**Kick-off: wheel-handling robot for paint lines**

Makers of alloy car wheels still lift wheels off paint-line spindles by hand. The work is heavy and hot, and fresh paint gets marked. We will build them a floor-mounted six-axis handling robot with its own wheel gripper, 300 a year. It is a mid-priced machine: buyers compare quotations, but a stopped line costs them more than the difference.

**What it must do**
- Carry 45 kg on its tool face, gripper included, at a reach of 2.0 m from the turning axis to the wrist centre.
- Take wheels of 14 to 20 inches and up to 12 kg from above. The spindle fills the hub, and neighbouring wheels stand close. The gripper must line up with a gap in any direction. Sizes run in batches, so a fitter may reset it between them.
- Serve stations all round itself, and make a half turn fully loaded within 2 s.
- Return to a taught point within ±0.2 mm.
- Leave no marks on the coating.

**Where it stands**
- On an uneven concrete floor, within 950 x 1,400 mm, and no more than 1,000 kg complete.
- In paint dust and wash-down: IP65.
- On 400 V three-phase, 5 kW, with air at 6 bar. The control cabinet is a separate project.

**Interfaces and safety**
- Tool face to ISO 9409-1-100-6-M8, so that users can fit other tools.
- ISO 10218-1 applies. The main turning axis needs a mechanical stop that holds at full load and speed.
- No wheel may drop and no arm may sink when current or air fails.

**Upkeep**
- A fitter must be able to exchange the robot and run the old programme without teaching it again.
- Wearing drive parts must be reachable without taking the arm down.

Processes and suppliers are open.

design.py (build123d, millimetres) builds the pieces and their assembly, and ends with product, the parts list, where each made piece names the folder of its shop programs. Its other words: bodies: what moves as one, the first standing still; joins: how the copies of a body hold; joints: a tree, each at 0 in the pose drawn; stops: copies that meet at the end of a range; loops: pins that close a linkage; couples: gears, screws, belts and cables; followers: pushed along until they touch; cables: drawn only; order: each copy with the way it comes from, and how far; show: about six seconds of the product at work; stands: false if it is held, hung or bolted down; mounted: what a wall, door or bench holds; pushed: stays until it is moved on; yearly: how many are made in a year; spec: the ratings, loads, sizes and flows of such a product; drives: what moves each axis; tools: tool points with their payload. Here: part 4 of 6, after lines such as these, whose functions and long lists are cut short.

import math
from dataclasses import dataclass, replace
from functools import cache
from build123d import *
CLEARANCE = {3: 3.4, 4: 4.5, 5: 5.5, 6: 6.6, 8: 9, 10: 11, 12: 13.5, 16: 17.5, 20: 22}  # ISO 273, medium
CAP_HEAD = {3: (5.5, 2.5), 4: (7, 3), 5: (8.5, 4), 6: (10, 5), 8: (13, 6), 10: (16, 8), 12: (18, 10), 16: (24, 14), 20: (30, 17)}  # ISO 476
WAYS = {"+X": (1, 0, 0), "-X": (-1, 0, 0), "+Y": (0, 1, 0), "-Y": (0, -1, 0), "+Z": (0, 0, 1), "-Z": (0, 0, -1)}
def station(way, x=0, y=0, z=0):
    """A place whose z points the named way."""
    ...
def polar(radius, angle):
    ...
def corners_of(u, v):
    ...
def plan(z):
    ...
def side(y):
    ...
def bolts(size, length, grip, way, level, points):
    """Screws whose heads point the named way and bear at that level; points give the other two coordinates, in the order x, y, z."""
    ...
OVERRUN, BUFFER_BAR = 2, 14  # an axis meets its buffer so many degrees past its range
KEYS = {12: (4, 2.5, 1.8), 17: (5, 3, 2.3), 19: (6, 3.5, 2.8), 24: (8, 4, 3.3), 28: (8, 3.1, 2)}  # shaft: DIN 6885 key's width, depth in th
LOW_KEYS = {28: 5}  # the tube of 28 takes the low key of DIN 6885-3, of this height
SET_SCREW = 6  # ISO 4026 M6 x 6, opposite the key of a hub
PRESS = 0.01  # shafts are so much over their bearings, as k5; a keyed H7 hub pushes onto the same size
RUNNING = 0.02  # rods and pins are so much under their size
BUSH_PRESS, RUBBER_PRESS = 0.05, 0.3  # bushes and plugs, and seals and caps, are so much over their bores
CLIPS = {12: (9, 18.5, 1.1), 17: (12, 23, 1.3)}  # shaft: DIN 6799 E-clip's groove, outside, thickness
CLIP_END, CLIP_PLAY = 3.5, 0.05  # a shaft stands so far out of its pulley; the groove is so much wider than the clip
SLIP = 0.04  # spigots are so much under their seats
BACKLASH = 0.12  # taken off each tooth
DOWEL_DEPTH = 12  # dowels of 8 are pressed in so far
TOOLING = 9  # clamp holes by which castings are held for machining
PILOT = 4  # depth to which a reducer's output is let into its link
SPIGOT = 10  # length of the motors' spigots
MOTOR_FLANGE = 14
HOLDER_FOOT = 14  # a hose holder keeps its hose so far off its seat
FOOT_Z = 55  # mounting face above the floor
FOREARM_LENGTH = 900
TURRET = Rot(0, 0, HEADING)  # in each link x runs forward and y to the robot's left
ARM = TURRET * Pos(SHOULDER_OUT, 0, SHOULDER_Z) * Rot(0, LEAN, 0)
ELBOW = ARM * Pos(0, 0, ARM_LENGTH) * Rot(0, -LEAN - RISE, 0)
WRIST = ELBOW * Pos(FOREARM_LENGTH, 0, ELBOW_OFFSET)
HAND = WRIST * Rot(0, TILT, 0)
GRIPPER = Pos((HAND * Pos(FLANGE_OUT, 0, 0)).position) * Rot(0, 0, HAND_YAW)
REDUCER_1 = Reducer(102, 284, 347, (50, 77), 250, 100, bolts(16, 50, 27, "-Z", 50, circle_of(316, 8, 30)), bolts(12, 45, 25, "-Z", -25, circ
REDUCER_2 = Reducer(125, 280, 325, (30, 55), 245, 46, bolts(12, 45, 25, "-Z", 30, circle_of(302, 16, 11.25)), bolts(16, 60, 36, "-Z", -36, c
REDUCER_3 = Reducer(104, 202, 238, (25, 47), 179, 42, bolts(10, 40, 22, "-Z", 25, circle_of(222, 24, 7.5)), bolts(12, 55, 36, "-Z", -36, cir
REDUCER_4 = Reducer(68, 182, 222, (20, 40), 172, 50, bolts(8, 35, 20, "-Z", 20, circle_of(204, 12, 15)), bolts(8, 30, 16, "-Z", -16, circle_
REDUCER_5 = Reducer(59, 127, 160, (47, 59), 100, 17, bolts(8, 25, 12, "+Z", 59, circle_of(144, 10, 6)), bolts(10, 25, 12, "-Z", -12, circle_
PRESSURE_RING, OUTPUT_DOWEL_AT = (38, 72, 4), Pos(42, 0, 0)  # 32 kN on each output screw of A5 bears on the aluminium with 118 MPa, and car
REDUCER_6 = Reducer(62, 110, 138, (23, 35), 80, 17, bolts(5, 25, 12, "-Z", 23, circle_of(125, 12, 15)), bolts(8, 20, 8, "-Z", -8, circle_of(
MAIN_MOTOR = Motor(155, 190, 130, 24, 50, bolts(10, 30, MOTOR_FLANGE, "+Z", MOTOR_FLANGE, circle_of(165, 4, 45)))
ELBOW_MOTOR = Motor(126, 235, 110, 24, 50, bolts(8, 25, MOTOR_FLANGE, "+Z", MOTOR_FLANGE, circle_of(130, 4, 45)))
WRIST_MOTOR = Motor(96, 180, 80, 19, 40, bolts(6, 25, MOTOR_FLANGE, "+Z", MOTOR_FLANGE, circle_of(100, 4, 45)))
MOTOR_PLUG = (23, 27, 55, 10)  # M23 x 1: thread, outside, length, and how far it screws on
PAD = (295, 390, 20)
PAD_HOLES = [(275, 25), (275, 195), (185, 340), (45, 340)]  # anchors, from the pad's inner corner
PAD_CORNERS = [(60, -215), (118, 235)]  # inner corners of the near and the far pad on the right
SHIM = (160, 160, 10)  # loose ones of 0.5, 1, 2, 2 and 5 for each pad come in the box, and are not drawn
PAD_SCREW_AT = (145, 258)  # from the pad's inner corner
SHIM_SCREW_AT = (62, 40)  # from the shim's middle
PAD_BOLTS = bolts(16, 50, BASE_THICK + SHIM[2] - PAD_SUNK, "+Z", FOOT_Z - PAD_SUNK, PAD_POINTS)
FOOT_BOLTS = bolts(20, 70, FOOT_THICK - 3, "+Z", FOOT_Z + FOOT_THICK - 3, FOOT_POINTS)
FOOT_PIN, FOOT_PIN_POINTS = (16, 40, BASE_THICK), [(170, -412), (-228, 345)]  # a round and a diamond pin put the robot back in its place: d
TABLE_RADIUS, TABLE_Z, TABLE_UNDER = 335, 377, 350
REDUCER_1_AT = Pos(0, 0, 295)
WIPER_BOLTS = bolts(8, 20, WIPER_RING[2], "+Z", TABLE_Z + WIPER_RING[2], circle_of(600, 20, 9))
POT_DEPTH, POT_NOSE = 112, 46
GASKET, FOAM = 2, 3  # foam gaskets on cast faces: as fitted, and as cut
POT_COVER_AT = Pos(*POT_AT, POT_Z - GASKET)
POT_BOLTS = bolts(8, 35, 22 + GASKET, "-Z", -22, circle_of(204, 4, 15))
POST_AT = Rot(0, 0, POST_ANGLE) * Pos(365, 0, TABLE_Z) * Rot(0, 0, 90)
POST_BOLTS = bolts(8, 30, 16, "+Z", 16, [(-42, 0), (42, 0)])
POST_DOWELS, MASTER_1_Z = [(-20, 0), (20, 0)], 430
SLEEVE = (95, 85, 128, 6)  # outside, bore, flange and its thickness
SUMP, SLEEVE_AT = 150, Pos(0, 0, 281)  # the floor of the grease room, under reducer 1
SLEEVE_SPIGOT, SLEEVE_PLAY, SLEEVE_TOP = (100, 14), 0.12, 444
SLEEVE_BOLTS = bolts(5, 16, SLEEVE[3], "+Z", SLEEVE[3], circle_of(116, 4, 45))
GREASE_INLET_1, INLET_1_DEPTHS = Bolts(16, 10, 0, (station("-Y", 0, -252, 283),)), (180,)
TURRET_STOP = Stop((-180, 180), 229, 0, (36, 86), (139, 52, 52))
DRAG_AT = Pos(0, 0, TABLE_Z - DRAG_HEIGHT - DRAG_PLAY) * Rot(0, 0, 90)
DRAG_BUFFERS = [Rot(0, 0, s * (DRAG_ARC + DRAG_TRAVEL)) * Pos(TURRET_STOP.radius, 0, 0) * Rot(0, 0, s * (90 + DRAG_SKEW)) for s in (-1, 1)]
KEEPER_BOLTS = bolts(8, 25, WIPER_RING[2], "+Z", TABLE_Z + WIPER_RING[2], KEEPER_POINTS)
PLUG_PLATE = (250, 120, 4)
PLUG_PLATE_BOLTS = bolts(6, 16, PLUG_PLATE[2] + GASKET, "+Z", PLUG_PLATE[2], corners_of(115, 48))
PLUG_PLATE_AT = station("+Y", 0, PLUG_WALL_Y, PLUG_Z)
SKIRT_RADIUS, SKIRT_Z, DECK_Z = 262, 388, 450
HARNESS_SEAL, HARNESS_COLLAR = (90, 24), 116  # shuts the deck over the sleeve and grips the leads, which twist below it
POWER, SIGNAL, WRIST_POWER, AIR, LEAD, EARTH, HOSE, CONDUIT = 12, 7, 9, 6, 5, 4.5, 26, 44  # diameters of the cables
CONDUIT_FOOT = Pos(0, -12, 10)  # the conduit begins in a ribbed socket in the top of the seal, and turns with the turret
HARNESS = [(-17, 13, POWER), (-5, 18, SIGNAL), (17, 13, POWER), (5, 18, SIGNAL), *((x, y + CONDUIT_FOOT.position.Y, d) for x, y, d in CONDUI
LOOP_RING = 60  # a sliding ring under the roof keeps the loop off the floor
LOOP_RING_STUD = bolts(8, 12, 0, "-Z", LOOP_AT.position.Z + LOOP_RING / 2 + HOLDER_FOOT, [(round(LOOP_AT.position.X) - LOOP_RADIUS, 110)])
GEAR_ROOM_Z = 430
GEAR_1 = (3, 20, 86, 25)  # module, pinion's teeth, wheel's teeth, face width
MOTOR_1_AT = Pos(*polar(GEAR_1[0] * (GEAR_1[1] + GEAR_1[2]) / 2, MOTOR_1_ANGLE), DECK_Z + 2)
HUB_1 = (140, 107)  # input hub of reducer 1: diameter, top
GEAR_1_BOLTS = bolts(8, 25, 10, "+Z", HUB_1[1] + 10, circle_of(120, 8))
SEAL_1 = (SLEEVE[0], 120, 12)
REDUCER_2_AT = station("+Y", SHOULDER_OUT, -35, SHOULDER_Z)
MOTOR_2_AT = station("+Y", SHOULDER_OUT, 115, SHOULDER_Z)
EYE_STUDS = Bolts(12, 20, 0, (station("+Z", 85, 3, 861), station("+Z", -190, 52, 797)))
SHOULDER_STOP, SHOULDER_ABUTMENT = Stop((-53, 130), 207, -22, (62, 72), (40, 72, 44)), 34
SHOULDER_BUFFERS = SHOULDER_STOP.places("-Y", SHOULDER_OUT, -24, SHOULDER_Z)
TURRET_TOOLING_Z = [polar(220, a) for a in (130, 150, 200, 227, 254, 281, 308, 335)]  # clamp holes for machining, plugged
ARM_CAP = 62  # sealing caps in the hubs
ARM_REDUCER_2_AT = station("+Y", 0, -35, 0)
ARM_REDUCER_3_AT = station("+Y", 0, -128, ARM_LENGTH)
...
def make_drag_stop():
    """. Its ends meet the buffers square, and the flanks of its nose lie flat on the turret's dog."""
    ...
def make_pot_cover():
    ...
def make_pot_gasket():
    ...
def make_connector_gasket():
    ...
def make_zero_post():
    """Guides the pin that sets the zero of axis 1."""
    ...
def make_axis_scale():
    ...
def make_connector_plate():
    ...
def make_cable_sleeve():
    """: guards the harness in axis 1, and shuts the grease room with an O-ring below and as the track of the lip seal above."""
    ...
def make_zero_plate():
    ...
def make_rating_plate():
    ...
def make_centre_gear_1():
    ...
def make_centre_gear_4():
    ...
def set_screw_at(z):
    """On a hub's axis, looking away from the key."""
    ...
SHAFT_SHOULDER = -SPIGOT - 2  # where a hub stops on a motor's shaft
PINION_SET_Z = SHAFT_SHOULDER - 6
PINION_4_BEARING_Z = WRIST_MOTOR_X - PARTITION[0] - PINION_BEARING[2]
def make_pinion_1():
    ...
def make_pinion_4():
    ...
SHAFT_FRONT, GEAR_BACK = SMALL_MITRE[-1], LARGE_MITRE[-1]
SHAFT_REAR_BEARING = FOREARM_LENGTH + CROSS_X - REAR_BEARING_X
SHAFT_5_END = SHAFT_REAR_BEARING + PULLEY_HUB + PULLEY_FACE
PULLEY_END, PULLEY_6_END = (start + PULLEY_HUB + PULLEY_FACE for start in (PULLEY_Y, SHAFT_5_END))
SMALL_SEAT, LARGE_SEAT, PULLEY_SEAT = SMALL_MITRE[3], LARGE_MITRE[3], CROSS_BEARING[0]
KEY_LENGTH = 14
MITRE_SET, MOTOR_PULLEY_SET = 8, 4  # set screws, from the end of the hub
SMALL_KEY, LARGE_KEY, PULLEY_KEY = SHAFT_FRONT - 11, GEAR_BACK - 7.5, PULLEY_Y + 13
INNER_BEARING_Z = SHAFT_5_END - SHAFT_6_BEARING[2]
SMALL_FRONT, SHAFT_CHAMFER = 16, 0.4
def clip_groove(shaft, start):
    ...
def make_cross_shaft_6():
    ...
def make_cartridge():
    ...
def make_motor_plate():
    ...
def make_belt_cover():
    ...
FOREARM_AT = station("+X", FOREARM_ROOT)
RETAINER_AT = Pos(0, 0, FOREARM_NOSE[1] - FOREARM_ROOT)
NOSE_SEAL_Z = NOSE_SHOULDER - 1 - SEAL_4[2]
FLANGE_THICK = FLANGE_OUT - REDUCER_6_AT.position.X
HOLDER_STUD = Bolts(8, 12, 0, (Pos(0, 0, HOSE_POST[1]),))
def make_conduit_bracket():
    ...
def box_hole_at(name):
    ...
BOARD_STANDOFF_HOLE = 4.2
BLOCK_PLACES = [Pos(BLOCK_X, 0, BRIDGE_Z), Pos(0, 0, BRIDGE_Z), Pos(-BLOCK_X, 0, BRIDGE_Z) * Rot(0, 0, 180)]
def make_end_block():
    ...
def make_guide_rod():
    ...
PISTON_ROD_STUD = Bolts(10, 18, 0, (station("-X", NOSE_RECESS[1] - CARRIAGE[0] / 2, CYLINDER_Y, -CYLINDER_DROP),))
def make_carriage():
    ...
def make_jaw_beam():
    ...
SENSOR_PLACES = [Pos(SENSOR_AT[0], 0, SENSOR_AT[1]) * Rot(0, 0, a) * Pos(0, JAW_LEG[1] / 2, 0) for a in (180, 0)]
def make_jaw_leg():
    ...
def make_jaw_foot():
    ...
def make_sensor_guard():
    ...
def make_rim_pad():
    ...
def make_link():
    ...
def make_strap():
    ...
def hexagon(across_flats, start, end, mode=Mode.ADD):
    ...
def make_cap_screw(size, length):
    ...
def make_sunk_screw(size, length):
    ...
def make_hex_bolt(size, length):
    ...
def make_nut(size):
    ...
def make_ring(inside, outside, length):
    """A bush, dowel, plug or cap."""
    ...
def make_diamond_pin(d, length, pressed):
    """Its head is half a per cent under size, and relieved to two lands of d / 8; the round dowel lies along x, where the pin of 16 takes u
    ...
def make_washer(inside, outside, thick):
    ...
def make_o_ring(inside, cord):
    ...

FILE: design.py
@cache
def make_key(shaft):
    with BuildPart() as key:
        extrude(key_outline(shaft, 0, KEY_LENGTH), LOW_KEYS.get(shaft, KEYS[shaft][0]))
    return key.part


@cache
def make_clip(shaft):
    """An E-clip, open toward +x."""
    inside, outside, thick = CLIPS[shaft]
    with BuildPart() as clip:
        with BuildSketch():
            Circle(outside / 2)
            Circle(inside / 2, mode=Mode.SUBTRACT)
            Rectangle(outside, 0.85 * inside, align=(Align.MIN, Align.CENTER), mode=Mode.SUBTRACT)
        extrude(amount=thick)
    return clip.part


def bearing_ring(inside, outside, width, inner):
    """The inner ring with its raceway, or the outer ring with the balls that run in it."""
    track, groove_depth, middle = (inside + 0.32 * (outside - inside)) / 2 + 0.2 * (not inner), (outside - inside) / 20, width / 2
    raceway = [(track, 0), (track, middle - 2 * groove_depth), (track - groove_depth, middle - groove_depth), (track - groove_depth, middle + groove_depth), (track, middle + 2 * groove_depth), (track, width)]
    with BuildPart() as ring:
        turn(raceway + ([(inside / 2, width), (inside / 2, 0)] if inner else stepped(0, [(outside, width)], 0, 0.3)[-2:0:-1]))
    return ring.part


@cache
def make_inner_ring(inside, outside, width):
    return bearing_ring(inside, outside, width, True)


@cache
def make_outer_ring(inside, outside, width):
    return bearing_ring(inside, outside, width, False)


CORD = 2.5  # O-rings in the pilots of reducers and motors
GROOVE = (2.1, 3.4)  # depth, width


def groove(d, z):
    return turn([(d / 2 - GROOVE[0], z - GROOVE[1] / 2), (d / 2 + 1, z - GROOVE[1] / 2), (d / 2 + 1, z + GROOVE[1] / 2), (d / 2 - GROOVE[0], z + GROOVE[1] / 2)], mode=Mode.SUBTRACT)


def o_ring_bore(d):
    return round(d - 2 * GROOVE[0] - 0.4, 1)


def race(reducer):
    """Where the case's pin ring or circular spline lies between the output's two bearings."""
    return round(0.4 * reducer.length), round(0.65 * reducer.length)


def o_ring_z(reducer):
    return reducer.flange_z[0] - 6 if reducer is REDUCER_5 else reducer.flange_z[1] + 7


@cache
def make_reducer_case(reducer):
    (z0, z1), (a, b), inside, strain_wave = reducer.flange_z, race(reducer), reducer.output / 2 + 0.03, reducer.bore == PULLEY_SEAT
    back = [(reducer.bore / 2 + 5.03, reducer.length - 6 * (reducer is REDUCER_5)), (reducer.bore / 2 + 5.03, reducer.length - 11), (inside, reducer.length - 11)] if strain_wave else [(inside, reducer.length)]
    with BuildPart() as case:
        turn(stepped(PILOT + 2, [(reducer.body - SLIP, z0), (reducer.flange, z1), (reducer.body - SLIP, reducer.length)][: 3 - (z1 == reducer.length)], 0))
        turn([(0, 0), (inside, 0), (inside, a), (inside - 5, a), (inside - 5, b), (inside, b), *back[::-1], (0, back[0][1])], mode=Mode.SUBTRACT)
        if reducer is REDUCER_5:
            bore(60, reducer.length - 6, reducer.length)
        groove(reducer.body, o_ring_z(reducer))
        clearance_holes(reducer.case_bolts)
    return case.part


@cache
def make_reducer_output(reducer):
    (a, b), outside, hub = race(reducer), (reducer.output - SLIP) / 2, {REDUCER_1.ratio: HUB_1, REDUCER_4.ratio: HUB_4}.get(reducer.ratio)
    strain_wave = reducer.bore == PULLEY_SEAT
    end = reducer.length - (12 if strain_wave else 1)
    with BuildPart() as output:
        turn([(0, 0), (outside - 0.5, 0), (outside, 0.5), (outside, a - 0.03), (outside - 5.5, a - 0.03), (outside - 5.5, b + 0.03), (outside, b + 0.03), (outside, end), (0, end)])
        if strain_wave:
            bore(reducer.output - 24, a, end)
        else:
            bore(reducer.bore, 0, end)
        if hub:
            bore(hub[0] + 0.03, hub[1] - 32.03, end)
            bore(hub[0] + 7, hub[1] - 32.03, hub[1] - 26.97)
        if reducer is REDUCER_5:
            bore(PIN, 0, DOWEL_DEPTH, OUTPUT_DOWEL_AT)
        tapped_holes(reducer.output_bolts)
    return output.part


@cache
def make_reducer_hub(reducer, hub, screws):
    """The hollow input of reducers 1 and 4."""
    with BuildPart() as sleeve:
        turn(stepped(hub[1] - 32, [(hub[0] + 6, hub[1] - 27), (hub[0] - SLIP, hub[1])], reducer.bore))
        tapped_holes(screws)
    return sleeve.part


DRAW_BOLTS = {motor: bolts(8, grip + 15, grip, "-Z", -motor.shaft_length - grip, [(0, 0)]) for motor, grip in ((MAIN_MOTOR, 75), (ELBOW_MOTOR, 45))}  # through an input gear, into the motor's shaft


@cache
def make_input_gear(reducer, motor):
    """The input gear of reducers 2 and 3, measured from the motor's flange."""
    with BuildPart() as gear:
        turn(stepped(DRAW_BOLTS[motor].places[0].position.Z, [(reducer.bore - 2, SHAFT_SHOULDER)]))
        clearance_holes(DRAW_BOLTS[motor])
        bore(motor.shaft, -motor.shaft_length - 2, SHAFT_SHOULDER)
        keyway(motor.shaft, -motor.shaft_length - 2, SHAFT_SHOULDER)
    return gear.part


@cache
def make_wave_generator(reducer):
    if reducer is REDUCER_5:
        start = PULLEY_Y + REDUCER_5_AT.position.Y
        steps, key = [(PULLEY_SEAT + 10, start), (PULLEY_SEAT + PRESS, start + PULLEY_HUB + PULLEY_FACE + CLIP_END)], (PULLEY_SEAT, start + PULLEY_KEY - PULLEY_Y)
    else:
        apex = REDUCER_6_AT.position.X
        steps, key = [(PULLEY_SEAT + 10, apex - SHAFT_FRONT - 20), (21, apex - SHAFT_FRONT), (SMALL_SEAT + PRESS, apex - SMALL_FRONT)], (SMALL_SEAT, apex - SMALL_KEY)
    with BuildPart() as generator:
        turn(stepped(race(reducer)[0] + 0.03, [(reducer.output - 24.06, reducer.length - 11.03), *steps], 0, 0.3))
        extrude(key_outline(*key, KEY_LENGTH), KEYS[key[0]][0])
        if reducer is REDUCER_5:
            clip_groove(PULLEY_SEAT, PULLEY_END + REDUCER_5_AT.position.Y)
    return generator.part


def motor_stations(motor):
    """Along the motor: the stator's start and end, and the brake's end."""
    return MOTOR_FLANGE + 8, motor.length - 72, motor.length - 40


def motor_section(motor, z):
    half, notch = motor.square / 2, motor.screws.places[0].position.X - CAP_HEAD[motor.screws.size][0] / 2 - 2
    corners = []
    for angle in 0, 90, 180, 270:
        corners += [(*tuple(Vector(u, v).rotate(Axis.Z, angle))[:2], r) for u, v, r in [(half - 1, notch - 4, 5), (notch, notch, 6), (notch - 4, half - 1, 5)]]
    return outline(corners, plan(z))


def motor_socket_at(motor, k):
    """The mouths of the power and the encoder socket: straight on the main motors, angled toward the flange on the others."""
    x, y, z = motor.square / 2 + 18, (k - 0.5) * 0.36 * motor.square, motor_stations(motor)[1] + 16
    return station("+X", x, y, z) if motor is MAIN_MOTOR else station("-Z", x, y, z - 24)


@cache
def make_motor_stator(motor):
    start, end, _ = motor_stations(motor)
    with BuildPart() as stator:
        plate((motor.square, motor.square, MOTOR_FLANGE), 0.09 * motor.square)
        extrude(motor_section(motor, MOTOR_FLANGE), end - MOTOR_FLANGE, dir=(0, 0, 1))
        turn(stepped(-SPIGOT, [(motor.spigot - SLIP, 1)]))
        bore(motor.shaft + 6.03, -SPIGOT, end)
        bore(0.6 * motor.square + 1, start - 0.03, end - 7.97)
        groove(motor.spigot, -SPIGOT / 2)
        clearance_holes(motor.screws)
        if motor is WRIST_MOTOR:
            plain_holes([tuple(p.position)[:2] for p in motor.screws.places], BELT_MOTOR_BOLTS.size + 2 * MOTOR_SLIDE, 0, MOTOR_FLANGE)
    return stator.part


@cache
def make_motor_rotor(motor):
    start, end, brake = motor_stations(motor)
    with BuildPart() as rotor:
        turn(stepped(-motor.shaft_length, [(motor.shaft, SHAFT_SHOULDER), (motor.shaft + 6, start), (0.6 * motor.square, end - 8), (motor.shaft + 6, end + 2), (0.55 * motor.square, end + 7), (12, brake + 12)], 0, 0.3))
        extrude(key_outline(motor.shaft, (SHAFT_SHOULDER - motor.shaft_length) / 2, motor.shaft_length + SHAFT_SHOULDER - 6), KEYS[motor.shaft][1] + KEYS[motor.shaft][2] - 0.3)
        if motor in DRAW_BOLTS:
            tapped_holes(DRAW_BOLTS[motor])
    return rotor.part


@cache
def make_motor_brake(motor):
    _, end, brake = motor_stations(motor)
    with BuildPart() as housing:
        extrude(motor_section(motor, end), brake - end, dir=(0, 0, 1))
        for k in 0, 1:
            mouth = motor_socket_at(motor, k)
            turn(stepped(-38, [(26, -MOTOR_PLUG[3] - 2), (MOTOR_PLUG[0], 0)]), mouth)
            rod(20, motor.square / 2 - 12, mouth.position.X - 1, station("+X", 0, mouth.position.Y, (end + brake) / 2))
        bore(0.55 * motor.square + 2, end, end + 7.3)
        bore(14, end, brake)
    return housing.part


@cache
def make_motor_encoder(motor):
    brake, radius = motor_stations(motor)[2], 0.46 * motor.square
    with BuildPart() as cap:
        turn([(0, brake), (radius, brake), (radius - 3, motor.length, 0.14 * motor.square), (0, motor.length)])
        plate((0.2 * motor.square, 0.35 * motor.square, 0.5), 2, motor.length)  # its rating plate
        bore(14, brake, brake + 13)
        turn([(24, brake), (radius - 6, brake), (radius - 12, motor.length - 8), (24, motor.length - 8)], mode=Mode.SUBTRACT)
    return cap.part


@cache
def make_motor_plug():
    """z = 0 is the socket's mouth."""
    size, outside, length, on = MOTOR_PLUG
    with BuildPart() as plug:
        turn(stepped(-on, [(outside, 8), (outside - 3, length - on - 12), (outside - 7, length - on)]))
        bore(size, -on, 0)
    return plug.part


def pulley_radius(teeth):
    return teeth * BELT_PITCH / (2 * math.pi) - PITCH_LINE


@cache
def make_pulley(teeth, shaft, hub_length, hub, set_z=None):
    """An HTD 5M pulley; z = 0 is the end of its hub. Those of the motors have no flanges."""
    radius, end = pulley_radius(teeth), hub_length + PULLEY_FACE
    with BuildPart() as pulley:
        with BuildSketch(plan(hub_length)):
            Circle(radius)
            with PolarLocations(radius - 0.6, teeth):
                Circle(1.55, mode=Mode.SUBTRACT)
        extrude(amount=PULLEY_FACE)
        if shaft != WRIST_MOTOR.shaft:
            rod(2 * radius + 5, hub_length, hub_length + 1.5)
            rod(2 * radius + 5, end - 1.5, end)
        rod(hub, 0, hub_length)
        seat(shaft, 0, end, lead=0.3)
        keyway(shaft, 0, end)
        if set_z:
            bore(SET_SCREW, 0, radius + 3, set_screw_at(set_z))
    return pulley.part


@cache
def make_belt(first, second, centres):
    """Round two pulleys, by their teeth, at the origin and at -x."""
    with BuildPart() as belt:
        radii = pulley_radius(first), pulley_radius(second)
        extrude(racetrack(radii[0], -centres, radii[1], plan(-BELT_WIDTH / 2), -BELT_BACK), BELT_WIDTH, dir=(0, 0, 1))
        extrude(racetrack(radii[0], -centres, radii[1], plan(-BELT_WIDTH / 2)), BELT_WIDTH, dir=(0, 0, 1), mode=Mode.SUBTRACT)
    return belt.part


def wrist_belt_outline(grow):
    """Round both pulleys and under the idler, so far out from the tips of the teeth."""
    r, under = pulley_radius(MOTOR_PULLEY) + grow, IDLER[0] / 2 + BELT_BACK - grow
    idler, way = Vector(*tuple(IDLER_AT.position)[:2]), Vector(*polar(1, 90 + IDLER_WRAP))
    front_points = [Vector(0, -r), Vector(r, 0), way * r, idler - way * under]
    points = [*front_points, idler - Vector(0, under), *(Vector(CROSS_X - p.X, p.Y) for p in front_points[::-1])]
    edges = [Edge.make_three_point_arc(*points[k : k + 3]) for k in (0, 3, 6)] + [Edge.make_line(points[k - 1], points[k]) for k in (0, 3, 6)]
    return plan(-BELT_WIDTH / 2) * Face(Wire(edges))


@cache
def make_wrist_belt():
    with BuildPart() as belt:
        extrude(wrist_belt_outline(BELT_BACK), BELT_WIDTH, dir=(0, 0, 1))
        extrude(wrist_belt_outline(0), BELT_WIDTH, dir=(0, 0, 1), mode=Mode.SUBTRACT)
    return belt.part


IDLER_FOOT = PULLEY_Y + PULLEY_HUB + (PULLEY_FACE - IDLER[1]) / 2 - FORK_WIDTH


@cache
def make_idler_hub():
    """An eccentric with a hexagon to set it by."""
    _, width, journal = IDLER
    with BuildPart() as hub:
        turn(stepped(0, [(journal + 4, IDLER_FOOT - 0.03), (journal - 0.03, IDLER_FOOT + width + 0.03)], 0, 0.3))
        hexagon(journal + 2, IDLER_FOOT + width + 0.03, IDLER_BOLTS.grip)
        clearance_holes(IDLER_BOLTS)
    return hub.part


@cache
def make_mitre_gear(module, teeth, face, shaft, hub, nose, back):
    """A mitre gear with its apex at the origin, and a tooth gap on +x; its Zerol teeth are drawn straight"""
    pitch, slant = module * teeth / 2, math.sqrt(0.5)
    cone, pressure = pitch / slant, math.radians(20)
    toe = 1 - face / cone

    def point(height, f=1):
        return f * (pitch + height * slant), f * (pitch - height * slant)

    def flank(height):
        roll = math.acos(min(cone * math.cos(pressure) / (cone + height), 1))
        half = (math.pi * module / 2 + BACKLASH) / (2 * cone) - math.tan(pressure) + pressure + math.tan(roll) - roll
        return (cone + height) * math.cos(half) - cone, (cone + height) * math.sin(half)

    def gap(f):
        points = [flank(h * module) for h in (-1.25, -0.8, -0.4, 0, 0.4, 0.8, 1.3)]
        return outline([(f * u, f * v) for u, v in points + [(u, -v) for u, v in points[::-1]]], Plane((f * pitch, 0, f * pitch), x_dir=(1, 0, -1), z_dir=(1, 0, 1)))

    with BuildPart() as cutter:
        loft([gap(toe - 0.03), gap(1.03)], ruled=True)
    rim, face_z = point(-2.4 * module), point(-1.6 * module, toe)[1]
    with BuildPart() as gear:
        turn([(0, face_z), point(-1.6 * module, toe), point(module, toe), point(module), rim, (hub / 2, rim[1]), (hub / 2, back - 1), (nose / 2, back - 1), (nose / 2, back), (0, back)])
        add([cutter.part.rotate(Axis.Z, 360 * k / teeth) for k in range(teeth)], mode=Mode.SUBTRACT)
        if shaft == LARGE_SEAT:
            bore(SMALL_MITRE[4] + 4, 0, SHAFT_FRONT)
        bore(shaft, 0, back)
        keyway(shaft, 0, back)
        bore(SET_SCREW, 0, hub, set_screw_at(back - MITRE_SET))
    return gear.part


@cache
def make_buffer(stop):
    """A pad that is bonded to a steel bar."""
    thick, length, height = stop.buffer
    with BuildPart() as buffer:
        slab([(thick - BUFFER_BAR, -length / 2), (thick, -length / 2), (thick, length / 2), (thick - BUFFER_BAR, length / 2)], plan(0), height)
        slab([(0, 1 - length / 2, 5), (thick - 1, 1 - length / 2), (thick - 1, length / 2 - 1), (0, length / 2 - 1, 5)], plan(1), height - 2)
        clearance_holes(stop.screws, sunk=height)
    return buffer.part


@cache
def make_hose_holder(hose, play):
    """A ring on an M8 stud; the hose runs along y."""
    with BuildPart() as holder:
        rod(8, -12, 0)
        turn(stepped(0, [(30, 6), (24, 12)]))
        turn([(hose / 2 + play, -14), (hose / 2 + 8, -14, 3), (hose / 2 + 8, 14, 3), (hose / 2 + play, 14)], station("+Y", 0, 0, hose / 2 + HOLDER_FOOT))
    return holder.part


@cache
def make_fitting(name):
    """A gland or conduit fitting that seals and grips; z = 0 is the outside of the wall."""
    size, across, length, bores = FITTINGS[name]
    with BuildPart() as fitting:
        rod(size, -FITTING_THREAD, 0)
        hexagon(across, 0, 7)
        turn([(0, 0), (across / 2 - 0.5, 0), (across / 2 - 0.5, length, 3), (0, length)])
        for x, y, d in bores:
            plain_holes([(x, y)], d, -FITTING_THREAD, length)
    return fitting.part


def make_conduit_gland():
    size, across, neck, ((*_, way),) = FITTINGS["conduit"]
    with BuildPart() as gland:
        add(make_fitting("conduit"))
        with BuildSketch(plan(neck)):
            Circle(size / 2)
            Circle(way / 2, mode=Mode.SUBTRACT)
        revolve(axis=Axis((0, -GLAND_BEND, neck), (1, 0, 0)), revolution_arc=90)
        turn(stepped(-GLAND_SOCKET, [(across - 1, 0)], way, 1), GLAND_MOUTH)
        bore(CONDUIT, 3 - GLAND_SOCKET, 0, GLAND_MOUTH)
    return gland.part


@cache
def make_locknut(size, across):
    with BuildPart() as nut:
        hexagon(across, 0, LOCKNUT)
        bore(size, 0, LOCKNUT)
    return nut.part


@cache
def make_gland():
    with BuildPart() as gland:
        turn([(0, -8), (GLAND / 2, -8), (GLAND / 2, 0), (7.6, 0), (7.6, 5.5), (10.6, 5.5), (10.6, 25, 5), (0, 25)])
        hexagon(19, 0, 3.5)
        bore(8, -8, 25)
    return gland.part


@cache
def make_lip_seal(inside, outside, width):
    """Its back stands on z = 0, and its lip points up, into the grease."""
    rim, lip, k = (outside + RUBBER_PRESS) / 2, inside / 2, min(width / 7, 1)
    with BuildPart() as seal:
        turn([(rim, width), (rim, 0), (lip + 2 * k, 0), (lip - 0.3 * k, width - 3 * k), (lip + 1.5 * k, width - k), (lip + 2.5 * k, 3 * k), (outside / 2 - 2.5 * k, 3 * k), (outside / 2 - 2.5 * k, width)])
    return seal.part


def make_eye_bolt():
    with BuildPart() as eye:
        rod(12, -20, 0)
        turn(stepped(0, [(30, 9)], 0, 1))
        with Locations(Pos(0, 0, 29) * Rot(90, 0, 0)):
            Torus(21, 5)
    return eye.part


@cache
def make_oil_plug(size, length=10):
    with BuildPart() as plug:
        turn(stepped(-length, [(size, 0)]))
        hexagon(size / 2, -length / 2, 0, Mode.SUBTRACT)
    return plug.part


def make_deck_plug():
    with BuildPart() as plug:
        turn(stepped(-10, [(TOOLING + 2 * BUSH_PRESS, 0), (TOOLING + 4, 1.5)]))
    return plug.part


def make_harness_seal():
    d, height = HARNESS_SEAL
    with BuildPart() as seal:
        turn(stepped(0, [(d + RUBBER_PRESS, height), (d + 4, height + 3)], 0, 1))
        bore(CONDUIT, 0, height, CONDUIT_FOOT)
        for x, y, size in HARNESS:
            plain_holes([(x, y)], size, 0, height + 3)
    return seal.part


def make_anchor():
    """A screw anchor, drawn down to the floor."""
    with BuildPart() as anchor:
        rod(16, -PAD[2], 0)
        rod(34, 0, 3)
        hexagon(24, 3, 11)
    return anchor.part


@cache
def make_shoulder_screw(d, length):
    (size, reach), head, height = SHOULDER_SCREWS[d]
    with BuildPart() as screw:
        turn(stepped(-length - reach, [(size, -length), (d - RUNNING, 0), (head, height)], 0, 0.3))
        hexagon(d / 2, 0.4 * height, height, Mode.SUBTRACT)
    return screw.part


def make_base_socket():
    with BuildPart() as socket:
        plate((*BASE_SOCKET[:2], 5), 5)
        plate((119, BASE_SOCKET[1], BASE_SOCKET[2]), 5)
        plate((110, 33, BASE_SOCKET_HOOD), 3, -BASE_SOCKET_HOOD)
        slab(rounded(corners_of(52, 14), 2), plan(12), BASE_SOCKET[2], mode=Mode.SUBTRACT)
        plain_holes(BASE_SOCKET_HOLES, CLEARANCE[4], 0, 5)
    return socket.part


def make_earth_lug():
    eye, thick, reach = EARTH_LUG
    with BuildPart() as lug:
        rod(eye, 0, thick)
        slab([(0, -3), (reach, -3), (reach, 3), (0, 3)], plan(0), thick)
        rod(6, reach - 10, reach, station("+X", 0, 0, 3.5))
        bore(CLEARANCE[EARTH_BOLTS.size], 0, thick)
    return lug.part


def make_sleeve_bush():
    outside, inside = SLEEVE[1] + BUSH_PRESS, SLEEVE[1] - 4
    with BuildPart() as bush:
        turn([(inside / 2, -10), (outside / 2 - 0.5, -10), (outside / 2, -9), (outside / 2, 0), (outside / 2 + 4, 0), (outside / 2 + 4, 2), (inside / 2, 2, 1.9)])
    return bush.part


def make_battery():
    with BuildPart() as battery:
        plate(BATTERY, 10)
        plate((104, 16, BATTERY_BOLTS.grip), 6)
        clearance_holes(BATTERY_BOLTS)
    return battery.part


def make_valve():
    with BuildPart() as valve:
        plate(VALVE, 3)
        clearance_holes(VALVE_BOLTS)
    return valve.part


def make_tool_socket():
    collar, cap, length = SOCKET_NIPPLE
    with BuildPart() as socket:
        slab(rounded(corners_of(TOOL_SOCKET[0] / 2, TOOL_SOCKET[1] / 2), 8), plan(0), TOOL_SOCKET[2], 4)
        turn(stepped(-6, [(collar, length / 3), (cap, length)]), SOCKET_NIPPLE_AT)
        clearance_holes(TOOL_SOCKET_BOLTS, sunk=10)
    return socket.part


def make_junction():
    with BuildPart() as junction:
        plate(JUNCTION, 5)
        turn(stepped(JUNCTION[2] - 2, [(22, JUNCTION_MOUTH)]))
        clearance_holes(JUNCTION_BOLTS, sunk=JUNCTION[2])
    return junction.part


def make_sensor():
    with BuildPart() as sensor:
        slab(rounded(corners_of(SENSOR[0] / 2, SENSOR[2] / 2), 3), side(SENSOR[1]), SENSOR[1])
        rod(SENSOR_SOCKET[0], 0, SENSOR_SOCKET[1], SENSOR_PLUG_AT)
        clearance_holes(SENSOR_BOLTS)
    return sensor.part


def make_sensor_plug():
    d, length = SENSOR_PLUG
    with BuildPart() as plug:
        turn(stepped(0, [(d, length - 6), (d - 3, length)]))
        bore(SENSOR_SOCKET[0], 0, SENSOR_SOCKET[1] + 1)
    return plug.part


SPACER_HEIGHT = BOX[2] + GASKET - BOX[3]


def make_cable_tie():
    """It binds the sensor's lead to the outside of a jaw's leg."""
    thick, width, _ = JAW_LEG
    loop = [(0, width / 2), (0, -width / 2), (thick, -width / 2), (thick + LEAD + 0.3, -TIED_LEAD_Y, LEAD), (thick, width / 2)]
    with BuildPart() as tie:
        for inset, mode in (-CABLE_TIE[1], Mode.ADD), (0, Mode.SUBTRACT):
            extrude(outline(loop, inset=inset), CABLE_TIE[0] / 2, both=True, mode=mode)
    return tie.part

def make_lid_spacer():
    with BuildPart() as spacer:
        rod(6, -BOX_BOLTS.length, 0)
        hexagon(10, 0, SPACER_HEIGHT)
        bore(6, SPACER_HEIGHT - 12, SPACER_HEIGHT)
    return spacer.part


def make_board_standoff():
    with BuildPart() as standoff:
        rod(BOARD_STANDOFF_HOLE, 0, BOARD_LIFT)
        bore(3, 0, BOARD_LIFT)
    return standoff.part


PISTON_Z, PISTON_SHOULDER = 24, -CENTRE_BLOCK[0] / 2 - CARRIAGE_X - PISTON_ROD_STUD.places[0].position.X  # with the jaws open


def make_cylinder():
    """z = 0 is the shoulder behind the nose, and the rod leaves toward -z."""
    with BuildPart() as barrel:
        turn(stepped(-26, [(CYLINDER_NOSE, 0), (CYLINDER[0], 24), (34, CYLINDER[1] - 24), (CYLINDER[0], CYLINDER[1])]))
        for z in PORTS:
            rod(10, CYLINDER[0] / 2 - 2, PORT_REACH, station("+X", z=z))
        bore(12.04, -26, PISTON_Z)
        bore(32.04, PISTON_Z, PISTON_Z + STROKE + 20)
    return barrel.part


def make_piston():
    with BuildPart() as piston:
        turn(stepped(PISTON_SHOULDER - PISTON_ROD_STUD.length, [(PISTON_ROD_STUD.size, PISTON_SHOULDER), (12, PISTON_Z), (32, PISTON_Z + 20)], 0, 0.3))
    return piston.part

# ---------------------------------------------------------------- where the pieces lie

FLOOR = Location()
PAD_PLACES = [Pos(s * x, y, 0 if s * y > 0 else PAD[2]) * Rot(180 * (y < 0), 0, 0) * Rot(0, 180 * (s < 0), 0) for x, y in PAD_CORNERS for s in (1, -1)]
SHIM_PLACES = [pad * Pos(PAD_SCREW_AT[0] - SHIM_SCREW_AT[0], PAD_SCREW_AT[1] - SHIM_SCREW_AT[1], PAD[2] if pad.position.Z == 0 else -SHIM[2]) for pad in PAD_PLACES]
ANCHOR_PLACES = [Pos(*tuple((pad * Pos(*hole, 0)).position)[:2], PAD[2]) for pad in PAD_PLACES for hole in PAD_HOLES]
SLEEVE_FOOT = SLEEVE_AT * station("-Z", z=-SLEEVE_SPIGOT[1])
FOOT_PIN_PLACES = [Pos(x, y, FOOT_Z - FOOT_PIN[2]) for x, y in FOOT_PIN_POINTS]
POT = POT_COVER_AT
POT_GLAND_AT = POT * station("-Z", *POT_GLAND, -POT_DEPTH - POT_NOSE)
R1, R2, R3, R4 = TURRET * REDUCER_1_AT, TURRET * REDUCER_2_AT, ELBOW * REDUCER_3_AT, ELBOW * REDUCER_4_AT  # the reducers' cases
R5, R6 = WRIST * REDUCER_5_AT, HAND * REDUCER_6_AT
OUT1, OUT2, OUT3, OUT4 = REDUCER_1_AT, ARM * ARM_REDUCER_2_AT, ARM * ARM_REDUCER_3_AT, R4  # and their outputs
OUT5, OUT6 = HAND * REDUCER_5_AT, GRIPPER * Pos(0, 0, FLANGE_THICK)
M1, M2, M3 = TURRET * MOTOR_1_AT * Rot(0, 0, 180), TURRET * MOTOR_2_AT * Rot(0, 0, 180), ELBOW * MOTOR_3_AT * Rot(0, 0, 180)
M4, M5, M6 = (ELBOW * place * Rot(0, 0, turned) for place, turned in zip(WRIST_MOTOR_PLACES, (180, 90, 90)))
MOTORS = list(zip((M1, M2, M3, M4, M5, M6), (MAIN_MOTOR, MAIN_MOTOR, ELBOW_MOTOR, WRIST_MOTOR, WRIST_MOTOR, WRIST_MOTOR)))
PLUG_PLACES = [place * motor_socket_at(motor, k) for place, motor in MOTORS for k in (0, 1)]
GREASE_PLUGS = [frame * place for frame, group in ((TURRET, OIL_PLUGS_TURRET), (ELBOW, OIL_PLUGS_ELBOW), (WRIST, OIL_PLUGS_WRIST), (HAND, OIL_PLUGS_HAND), (ARM, OIL_PLUG_ARM)) for place in group.places]


def meshed(place, other, teeth, gap=False):
    """Turns a wheel so that a tooth, or a gap, faces the axis of the other."""
    toward = (place.inverse() * other).position
    return place * Rot(0, 0, math.degrees(math.atan2(toward.Y, toward.X)) + gap * 180 / teeth)


WHEEL_1, PINION_1_AT = meshed(R1, M1, GEAR_1[2]), meshed(M1, R1, GEAR_1[1], gap=True)
WHEEL_4, PINION_4_AT = meshed(R4, M4, GEAR_4[2]), meshed(M4, R4, GEAR_4[1], gap=True)


def mitre(frame, axis, toward, teeth=0):
    """The place of a mitre gear with its apex at the frame's origin; the second of a pair is turned by half a pitch."""
    return frame * Plane((0, 0, 0), x_dir=WAYS[toward], z_dir=WAYS[axis]).location * Rot(0, 0, 180 / teeth if teeth else 0)


APEX = WRIST * Pos(CROSS_X, 0, 0)
SHAFT_5_AT, CROSS_5_AT = mitre(APEX, "-X", "-Y"), mitre(APEX, "-Y", "-X", LARGE_MITRE[1])
SHAFT_6_AT, CROSS_6_AT = mitre(APEX, "-X", "+Y"), mitre(APEX, "+Y", "-X", SMALL_MITRE[1])
PIVOT_AT, LAST_MITRE_AT = mitre(HAND, "+Y", "+X", SMALL_MITRE[1]), mitre(HAND, "+X", "+Y")
WRIST_PULLEYS = [CROSS_5_AT, CROSS_6_AT, PIVOT_AT, WRIST * station("-Y")]
IDLER_PLACES = [WRIST * station(way) * IDLER_AT for way in ("-Y", "+Y")]
FAR_CARTRIDGE, NEAR_CARTRIDGE, TRUNNION_AT = APEX * station("-Y"), APEX * station("+Y"), HAND * station("+Y")
BELT_MIDDLE = PULLEY_HUB + PULLEY_FACE / 2
MOTOR_HUBS = [SHAFT_SHOULDER - WRIST_MOTOR_X + FOREARM_LENGTH + CROSS_X - start - PULLEY_HUB - PULLEY_FACE for start in (SHAFT_REAR_BEARING, SHAFT_5_END)]
FLIP = Rot(180, 0, 0)
DOWEL_PAIRS = [[ELBOW * station("-X", GEAR_CASE_BACK + DOWEL_DEPTH, y, z) for y, z in MOTOR_PLATE_DOWELS], [POST_AT * Pos(x, y, -DOWEL_DEPTH) for x, y in POST_DOWELS]]
SHAFT_SEAL_PLACES = [OUT4, ELBOW * FOREARM_AXIS * Pos(0, 0, REAR_SEAL_X), WRIST * FOREARM_AT * Pos(0, 0, NOSE_SEAL_Z)]  # z points into the grease
BOX_PLACE = ELBOW * BOX_AT
FITTING_PLACES = {name: BOX_PLACE * box_hole_at(name) for name in FITTINGS}
EARTH_PLACES = [EARTH_AT, BOX_PLACE * BOX_EARTH_AT]
CLAMP_AT = WRIST * Rot(HOSE_POST_ROLL, 0, 0) * Plane((HOSE_CLAMP_X - HOSE_CLAMP[0] / 2, 0, 0), x_dir=(0, 1, 0), z_dir=(1, 0, 0)).location
POST_FOOT = CLAMP_AT * station("+Y", 0, CLAMP_FLAT, HOSE_CLAMP[0] / 2)
HOSE_HOLDERS = [POST_FOOT * HOLDER_STUD.places[0], WRIST * WRIST_RING_STUD.places[0] * Rot(0, 0, -90)]
CONDUIT_HOLDERS = [*CONDUIT_STUDS.at(ARM).places, *BRACKET_STUD.at(ELBOW * BRACKET_AT).places]
RIGHT, LEFT = GRIPPER, GRIPPER * Rot(0, 0, 180)  # the two jaws
SENSORS = [jaw * place for jaw, place in zip((RIGHT, LEFT), SENSOR_PLACES)]
RIM_PADS = [place * Pos(0, 0, -RIM_PAD[1]) for place in both(RIM_PAD_BOLTS, RIGHT, LEFT).places]
CYLINDER_PLACES = [jaw * station("-X", -CENTRE_BLOCK[0] / 2, CYLINDER_Y, BRIDGE_Z - CYLINDER_DROP) for jaw in (RIGHT, LEFT)]
ROCKER_AT = GRIPPER * Pos(0, 0, ROCKER_Z - ROCKER_THICK - END_PLAY) * Rot(0, 0, ROCKER_ANGLE)
ROCKER_PIN = Vector(*polar(ROCKER_RADIUS, ROCKER_ANGLE))
LINK_Z = ROCKER_Z - ROCKER_THICK - LINK_THICK - 2 * END_PLAY
LINK_AT = Pos((ROCKER_PIN.X + LINK_PIN_X) / 2, ROCKER_PIN.Y / 2, LINK_Z) * Rot(0, 0, -math.degrees(math.atan2(ROCKER_PIN.Y, LINK_PIN_X - ROCKER_PIN.X)))
LINKAGE_PINS = {"Rocker pivot": (PIVOT, ROCKER_THICK + END_PLAY + PIVOT_SUNK), "Rocker pin": (PIN, LINK_THICK + END_PLAY), "Jaw pin": (PIVOT, JAW_Z - JAW_BEAM[2] - LINK_Z + JAW_PIN_SUNK)}


def belt_place(shaft, start, motor):
    return meshed(shaft * Pos(0, 0, start + BELT_MIDDLE), motor, 1) * Rot(0, 0, 180)


# name: the screws in their places, and the body that they move with.
# All but the earth screws are set with thread lock, which also seals those that reach into a grease room, and machined joint faces without an O-ring are set in liquid gasket; neither is drawn
SCREWS = {
    "Base plate screw": (PAD_BOLTS, "base"),
    "Foot screw": (FOOT_BOLTS, "base"),
    "Wiper ring screw": (WIPER_BOLTS, "base"),
    "Keeper screw": (KEEPER_BOLTS, "base"),
    "Drag buffer screw": (both(TURRET_STOP.screws, *DRAG_BUFFERS).at(DRAG_AT), "base"),
    "Sleeve screw": (SLEEVE_BOLTS.at(SLEEVE_AT), "base"),
    "Pot cover screw": (POT_BOLTS.at(POT), "base"),
    "Battery screw": (BATTERY_BOLTS.at(POT * BATTERY_AT), "base"),
    "Zero post screw": (POST_BOLTS.at(POST_AT), "base"),
    "Scale screw": (AXIS_SCALE.screws.at(SCALE_AT), "base"),
    "Connector plate screw": (PLUG_PLATE_BOLTS.at(PLUG_PLATE_AT), "base"),
    "Base socket screw": (BASE_SOCKET_BOLTS.at(PLUG_PLATE_AT), "base"),
    "Earth screw": (EARTH_BOLTS.at(EARTH_AT), "base"),
    "Output screw A1": (REDUCER_1.output_bolts.at(OUT1), "base"),
    "Case screw A1": (REDUCER_1.case_bolts.at(R1), "turret"),
    "Centre gear screw A1": (GEAR_1_BOLTS.at(WHEEL_1), "centre gear 1"),
    "Motor screw A1": (MAIN_MOTOR.screws.at(M1), "turret"),
    "Case screw A2": (REDUCER_2.case_bolts.at(R2), "turret"),
    "Motor screw A2": (MAIN_MOTOR.screws.at(M2), "turret"),
    "Input gear screw A2": (DRAW_BOLTS[MAIN_MOTOR].at(M2), "rotor 2"),
    "Shoulder buffer screw": (both(SHOULDER_STOP.screws, *SHOULDER_BUFFERS).at(TURRET), "turret"),
    "Zero plate screw": (ZERO_PLATE_BOLTS.at(TURRET * ZERO_PLATE_AT), "turret"),
    "Output screw A2": (REDUCER_2.output_bolts.at(OUT2), "lower arm"),
    "Output screw A3": (REDUCER_3.output_bolts.at(OUT3), "lower arm"),
    "Elbow buffer screw": (both(ELBOW_STOP.screws, *ELBOW_BUFFERS).at(ARM), "lower arm"),
    "Rating plate screw": (RATING_PLATE_BOLTS.at(ARM * RATING_PLATE_AT), "lower arm"),
    "Case screw A3": (REDUCER_3.case_bolts.at(R3), "elbow"),
    "Motor screw A3": (ELBOW_MOTOR.screws.at(M3), "elbow"),
    "Input gear screw A3": (DRAW_BOLTS[ELBOW_MOTOR].at(M3), "rotor 3"),
    "Case screw A4": (REDUCER_4.case_bolts.at(R4), "elbow"),
    "Centre gear screw A4": (GEAR_4_BOLTS.at(WHEEL_4), "centre gear 4"),
    "Motor plate screw": (MOTOR_PLATE_BOLTS.at(ELBOW), "elbow"),
    "Motor screw A4": (WRIST_MOTOR.screws.at(M4), "elbow"),
    "Belt motor screw": (both(BELT_MOTOR_BOLTS, M5, M6), "elbow"),
    "Belt cover screw": (BELT_COVER_BOLTS.at(ELBOW * BELT_WINDOW_AT), "elbow"),
    "Box earth screw": (EARTH_BOLTS.at(EARTH_PLACES[1]), "elbow"),
    "Valve screw": (VALVE_BOLTS.at(BOX_PLACE * VALVE_AT), "elbow"),
    "Board screw": (BOARD_BOLTS.at(BOX_PLACE * BOARD_AT * Pos(0, 0, BOARD_LIFT)), "elbow"),
    "Lid screw": (LID_BOLTS.at(BOX_PLACE), "elbow"),
    "Bracket screw": (BRACKET_BOLTS.at(ELBOW * BRACKET_AT), "elbow"),
    "Output screw A4": (REDUCER_4.output_bolts.at(OUT4), "forearm"),
    "Retainer screw": (RETAINER_BOLTS.at(WRIST * FOREARM_AT * RETAINER_AT), "forearm"),
    "Wrist screw": (WRIST_BOLTS.at(WRIST), "forearm"),
    "Cartridge screw": (both(CARTRIDGE_BOLTS, FAR_CARTRIDGE, NEAR_CARTRIDGE), "forearm"),
    "Case screw A5": (REDUCER_5.case_bolts.at(R5), "forearm"),
    "Idler screw": (both(IDLER_BOLTS, *IDLER_PLACES), "forearm"),
    "Near cover screw": (NEAR_COVER_BOLTS.at(WRIST), "forearm"),
    "Far cover screw": (FAR_COVER_BOLTS.at(WRIST), "forearm"),
    "Clamp screw": (CLAMP_BOLTS.at(CLAMP_AT), "forearm"),
    "Output screw A5": (REDUCER_5.output_bolts.at(OUT5), "hand"),
    "Trunnion screw": (TRUNNION_BOLTS.at(TRUNNION_AT), "hand"),
    "Case screw A6": (REDUCER_6.case_bolts.at(R6), "hand"),
    "Tool socket screw": (TOOL_SOCKET_BOLTS.at(HAND * TOOL_SOCKET_AT), "hand"),
    "Wrist scale screw": (WRIST_SCALE.screws.at(HAND * WRIST_SCALE_AT), "hand"),
    "Output screw A6": (REDUCER_6.output_bolts.at(OUT6), "tool"),
    "Adapter bolt": (ADAPTER_BOLTS.at(GRIPPER), "tool"),
    "Bridge bolt": (BRIDGE_BOLTS.at(GRIPPER), "tool"),
    "Block screw": (both(BLOCK_BOLTS, *[GRIPPER * p for p in BLOCK_PLACES]), "tool"),
    "Guide rod screw": (both(GUIDE_BOLTS, *[GRIPPER * p for p in BLOCK_PLACES[::2]]), "tool"),
    "Junction screw": (JUNCTION_BOLTS.at(GRIPPER * JUNCTION_AT), "tool"),
    "Strap screw": (STRAP_TOP_BOLTS.at(GRIPPER), "tool"),
    "Disc screw": (STRAP_FOOT_BOLTS.at(GRIPPER), "tool"),
    "Jaw beam screw": (both(JAW_BEAM_BOLTS, RIGHT, LEFT), "jaws"),
    "Jaw leg screw": (both(JAW_LEG_BOLTS, RIGHT, LEFT), "jaws"),
    "Jaw foot screw": (both(JAW_FOOT_BOLTS, RIGHT, LEFT), "jaws"),
    "Rim pad screw": (both(RIM_PAD_BOLTS, RIGHT, LEFT), "jaws"),
    "Sensor screw": (both(SENSOR_BOLTS, *SENSORS), "jaws"),
}


HEADS = {"ISO4762": make_cap_screw, "ISO4017": make_hex_bolt, "ISO10642": make_sunk_screw}


def standard_of(name):
    return "ISO10642" if name in ("Base plate screw", "Keeper screw", "Bracket screw") else "ISO4017" if name.endswith("bolt") else "ISO4762"


def screws(name):
    group = SCREWS[name][0]
    return [place * HEADS[standard_of(name)](group.size, group.length) for place in group.places]


def under(group, depth):
    """The places of the nuts or washers."""
    return [p * Pos(0, 0, -depth) * FLIP for p in group.places]


def locknut_of(name):
    size, across, *_ = FITTINGS[name]
    return FITTING_PLACES[name] * Pos(0, 0, -BOX[3]) * FLIP * make_locknut(size, across + 2)


# Bearings: the place of each.
CROSS_BEARINGS = [shaft * Pos(0, 0, y) for shaft in (CROSS_5_AT, CROSS_6_AT, PIVOT_AT) for y in CROSS_BEARING_Y]
SHAFT_5_BEARINGS = [SHAFT_5_AT * Pos(0, 0, z) for z in (GEAR_BACK, SHAFT_REAR_BEARING - SHAFT_5_BEARING[2])]
SHAFT_6_BEARINGS = [SHAFT_6_AT * Pos(0, 0, z) for z in (SHAFT_FRONT, INNER_BEARING_Z)]
PINION_BEARING_AT = PINION_4_AT * Pos(0, 0, PINION_4_BEARING_Z)
TRUNNION_BEARING_AT = TRUNNION_AT * Pos(0, 0, TRUNNION_BEARING_Y)
ROTORS = [PINION_1_AT, M2, M3, PINION_4_AT, M5, M6]
WAVE_6_AT = LAST_MITRE_AT * Pos(0, 0, REDUCER_6_AT.position.X) * FLIP
# hub: the top of its set screw
SET_SCREWS = {hub: place * set_screw_at(z) * Pos(0, 0, shaft / 2 + SET_SCREW) for hub, place, z, shaft in [
    ("Pinion A1-1", PINION_1_AT, PINION_SET_Z, MAIN_MOTOR.shaft), ("Pinion A4-1", PINION_4_AT, PINION_SET_Z, WRIST_MOTOR.shaft),
    *((f"Motor pulley {axis}-1", motor, SHAFT_SHOULDER - MOTOR_PULLEY_SET, WRIST_MOTOR.shaft) for axis, motor in (("A5", M5), ("A6", M6))),
    ("Shaft pulley A5-1", SHAFT_5_AT, SHAFT_REAR_BEARING + BELT_MIDDLE, LARGE_SEAT),
    *((f"Large mitre gear-{k}", place, GEAR_BACK - MITRE_SET, LARGE_SEAT) for k, place in enumerate((SHAFT_5_AT, CROSS_5_AT), 1)),
    *((f"Small mitre gear-{k}", place, SHAFT_FRONT - MITRE_SET, SMALL_SEAT) for k, place in enumerate((SHAFT_6_AT, CROSS_6_AT, PIVOT_AT, LAST_MITRE_AT), 1))]}

if __name__ == "__main__":
    pad, shim, anchor, deck_plug, eye_bolt, earth_lug = make_floor_pad(), make_shim(), make_anchor(), make_deck_plug(), make_eye_bolt(), make_earth_lug()
    cartridge, cross_shaft_6, standoff, spacer = make_cartridge(), make_cross_shaft_6(), make_board_standoff(), make_lid_spacer()
    end_block, guide_rod, carriage, jaw_beam, jaw_leg, jaw_foot = make_end_block(), make_guide_rod(), make_carriage(), make_jaw_beam(), make_jaw_leg(), make_jaw_foot()
    rim_pad, link, strap, sensor, barrel, piston, base_socket = make_rim_pad(), make_link(), make_strap(), make_sensor(), make_cylinder(), make_piston(), make_base_socket()
    sensor_guard, sensor_plug, cable_tie = make_sensor_guard(), make_sensor_plug(), make_cable_tie()
    assembly = Compound(children=[
        *[place * pad for place in PAD_PLACES],  # Floor pad
        *[place * anchor for place in ANCHOR_PLACES],  # Floor anchor
        *[place * shim for place in SHIM_PLACES],  # Shim
        FLOOR * make_base_plate(),  # Base plate-1
        FOOT_PIN_PLACES[0] * make_ring(0, *FOOT_PIN[:2]),  # Foot dowel-1
        meshed(FOOT_PIN_PLACES[1], FOOT_PIN_PLACES[0], 1) * make_diamond_pin(*FOOT_PIN),  # Foot diamond pin-1
        FLOOR * make_pedestal(),  # Pedestal-1
        Pos(0, 0, TABLE_Z) * make_wiper_ring(),  # Wiper ring-1
        DRAG_AT * make_drag_stop(),  # Drag stop-1
        *[DRAG_AT * place * make_buffer(TURRET_STOP) for place in DRAG_BUFFERS],  # Drag buffer
        GREASE_INLET_1.places[0] * make_oil_plug(GREASE_INLET_1.size),  # Grease inlet plug-1
        POT * make_pot_gasket(),  # Pot gasket-1
        PLUG_PLATE_AT * make_connector_gasket(),  # Connector gasket-1
        POT * make_pot_cover(),  # Pot cover-1
        POT * BATTERY_AT * make_battery(),  # Encoder battery-1
        *[place * make_gland() for place in (POT_GLAND_AT, PEDESTAL_GLAND_AT)],  # Cable gland
        POST_AT * make_zero_post(),  # Zero post-1
        SCALE_AT * make_axis_scale(),  # Axis scale-1
        PLUG_PLATE_AT * make_connector_plate(),  # Connector plate-1
        *[PLUG_PLATE_AT * Pos(*point, PLUG_PLATE[2]) * base_socket for point in BASE_SOCKET_POINTS],  # Base socket
        SLEEVE_AT * make_cable_sleeve(),  # Cable sleeve-1
        SLEEVE_AT * Pos(0, 0, -SLEEVE_SPIGOT[1] / 2) * make_o_ring(o_ring_bore(SLEEVE_SPIGOT[0]), CORD),  # Sleeve O-ring-1
        SLEEVE_FOOT * make_sleeve_bush(),  # Sleeve bush-1
        LOOP_RING_STUD.places[0] * make_hose_holder(LOOP_RING, 1),  # Harness ring-1

        *[place * make_washer(*EARTH_WASHER) for place in EARTH_PLACES],  # Earth washer
        *[place * Pos(0, 0, EARTH_WASHER[2]) * earth_lug for place in EARTH_PLACES],  # Earth lug
        EARTH_PLACES[1] * Pos(0, 0, -BOX[3]) * FLIP * make_nut(EARTH_BOLTS.size),  # Earth nut-1
        OUT1 * make_reducer_output(REDUCER_1),  # Reducer A1 output-1
        R1 * make_reducer_case(REDUCER_1),  # Reducer A1 case-1
        WHEEL_1 * make_reducer_hub(REDUCER_1, HUB_1, GEAR_1_BOLTS),  # Reducer A1 input-1
        R1 * Pos(0, 0, o_ring_z(REDUCER_1)) * make_o_ring(o_ring_bore(REDUCER_1.body), CORD),  # O-ring A1-1
        WHEEL_1 * make_centre_gear_1(),  # Centre gear A1-1
        PINION_1_AT * make_pinion_1(),  # Pinion A1-1
        TURRET * make_turret(),  # Turret-1
        TURRET * station("-Z", z=GEAR_ROOM_Z + SEAL_1[2]) * make_lip_seal(*SEAL_1),  # Sleeve seal-1
        TURRET * Pos(0, 0, DECK_Z) * make_harness_seal(),  # Harness grommet-1
        *[TURRET * Pos(x, y, DECK_Z) * deck_plug for x, y in TURRET_TOOLING_Z],  # Deck plug
        *[TURRET * place * eye_bolt for place in EYE_STUDS.places],  # Lifting eye
        *[place * make_oil_plug(OIL_PLUGS_TURRET.size) for place in GREASE_PLUGS],  # Grease plug
        *[TURRET * place * make_buffer(SHOULDER_STOP) for place in SHOULDER_BUFFERS],  # Shoulder buffer
        TURRET * ZERO_PLATE_AT * make_zero_plate(),  # Zero plate-1
        *[place * make_motor_stator(MAIN_MOTOR) for place in (M1, M2)],  # Main motor stator
        *[place * make_motor_rotor(MAIN_MOTOR) for place in ROTORS[:2]],  # Main motor rotor
        *[place * make_motor_brake(MAIN_MOTOR) for place in (M1, M2)],  # Main motor brake
        *[place * make_motor_encoder(MAIN_MOTOR) for place in (M1, M2)],  # Main motor encoder
        *[place * Pos(0, 0, -SPIGOT / 2) * make_o_ring(o_ring_bore(MAIN_MOTOR.spigot), CORD) for place in (M1, M2)],  # Main motor O-ring
        *[place * make_motor_plug() for place in PLUG_PLACES],  # Motor plug
        R2 * make_reducer_case(REDUCER_2),  # Reducer A2 case-1
        OUT2 * make_reducer_output(REDUCER_2),  # Reducer A2 output-1
        M2 * make_input_gear(REDUCER_2, MAIN_MOTOR),  # Reducer A2 input-1
        R2 * Pos(0, 0, o_ring_z(REDUCER_2)) * make_o_ring(o_ring_bore(REDUCER_2.body), CORD),  # O-ring A2-1
        ARM * make_lower_arm(),  # Lower arm-1
        *[place * Pos(0, 0, -30) * make_ring(0, ARM_CAP + RUBBER_PRESS, 8) for place in (OUT2, OUT3)],  # Hub cap
        *[ARM * place * make_buffer(ELBOW_STOP) for place in ELBOW_BUFFERS],  # Elbow buffer
        ARM * RATING_PLATE_AT * make_rating_plate(),  # Rating plate-1
        *[place * make_hose_holder(CONDUIT, 0) for place in CONDUIT_HOLDERS],  # Conduit holder
        OUT3 * make_reducer_output(REDUCER_3),  # Reducer A3 output-1
        R3 * make_reducer_case(REDUCER_3),  # Reducer A3 case-1
        M3 * make_input_gear(REDUCER_3, ELBOW_MOTOR),  # Reducer A3 input-1
        R3 * Pos(0, 0, o_ring_z(REDUCER_3)) * make_o_ring(o_ring_bore(REDUCER_3.body), CORD),  # O-ring A3-1
        ELBOW * make_elbow_housing(),  # Elbow housing-1
        ELBOW * BRACKET_AT * make_conduit_bracket(),  # Conduit bracket-1
        M3 * make_motor_stator(ELBOW_MOTOR),  # Elbow motor stator-1
        M3 * make_motor_rotor(ELBOW_MOTOR),  # Elbow motor rotor-1
        M3 * make_motor_brake(ELBOW_MOTOR),  # Elbow motor brake-1
        M3 * make_motor_encoder(ELBOW_MOTOR),  # Elbow motor encoder-1
        M3 * Pos(0, 0, -SPIGOT / 2) * make_o_ring(o_ring_bore(ELBOW_MOTOR.spigot), CORD),  # Elbow motor O-ring-1
        *[ELBOW * station("+X", PARTITION[0], y, z) * make_ring(0, 10 + BUSH_PRESS, 12) for y, z in PARTITION_HOLES],  # Partition plug
        R4 * make_reducer_case(REDUCER_4),  # Reducer A4 case-1
        OUT4 * make_reducer_output(REDUCER_4),  # Reducer A4 output-1
        WHEEL_4 * make_reducer_hub(REDUCER_4, HUB_4, GEAR_4_BOLTS),  # Reducer A4 input-1
        *[place * make_lip_seal(*SEAL_4) for place in SHAFT_SEAL_PLACES],  # Shaft seal
        R4 * Pos(0, 0, o_ring_z(REDUCER_4)) * make_o_ring(o_ring_bore(REDUCER_4.body), CORD),  # O-ring A4-1
        WHEEL_4 * make_centre_gear_4(),  # Centre gear A4-1
        PINION_4_AT * make_pinion_4(),  # Pinion A4-1
        PINION_BEARING_AT * FLIP * make_lip_seal(*PINION_SEAL),  # Pinion seal-1
        PINION_BEARING_AT * make_inner_ring(*PINION_BEARING),  # Pinion bearing inner-1
        PINION_BEARING_AT * make_outer_ring(*PINION_BEARING),  # Pinion bearing outer-1
        ELBOW * make_motor_plate(),  # Motor plate-1
        ELBOW * BELT_WINDOW_AT * make_belt_cover(),  # Belt cover-1
        DOWEL_PAIRS[0][0] * make_ring(0, PIN, PLATE_DOWEL),  # Motor plate dowel-1
        DOWEL_PAIRS[1][0] * make_ring(0, PIN, PLATE_DOWEL),  # Post dowel-1
        WRIST * WRIST_DOWEL_AT * Pos(0, 0, -DOWEL_DEPTH) * make_ring(0, PIN, PLATE_DOWEL),  # Wrist dowel-1
        *[meshed(second, first, 1) * make_diamond_pin(PIN, PLATE_DOWEL, DOWEL_DEPTH) for first, second in DOWEL_PAIRS],  # Diamond pin
        *[place * make_motor_stator(WRIST_MOTOR) for place in (M4, M5, M6)],  # Wrist motor stator
        *[place * make_motor_rotor(WRIST_MOTOR) for place in ROTORS[3:]],  # Wrist motor rotor
        *[place * make_motor_brake(WRIST_MOTOR) for place in (M4, M5, M6)],  # Wrist motor brake
        *[place * make_motor_encoder(WRIST_MOTOR) for place in (M4, M5, M6)],  # Wrist motor encoder
        M4 * Pos(0, 0, -SPIGOT / 2) * make_o_ring(o_ring_bore(WRIST_MOTOR.spigot), CORD),  # Wrist motor O-ring-1
        M5 * Pos(0, 0, SHAFT_SHOULDER) * FLIP * make_pulley(MOTOR_PULLEY, WRIST_MOTOR.shaft, MOTOR_HUBS[0], 34, MOTOR_PULLEY_SET),  # Motor pulley A5-1
        M6 * Pos(0, 0, SHAFT_SHOULDER) * FLIP * make_pulley(MOTOR_PULLEY, WRIST_MOTOR.shaft, MOTOR_HUBS[1], 34, MOTOR_PULLEY_SET),  # Motor pulley A6-1
        SHAFT_5_AT * Pos(0, 0, SHAFT_REAR_BEARING) * make_pulley(PULLEY_5, LARGE_SEAT, PULLEY_HUB, 37, BELT_MIDDLE),  # Shaft pulley A5-1
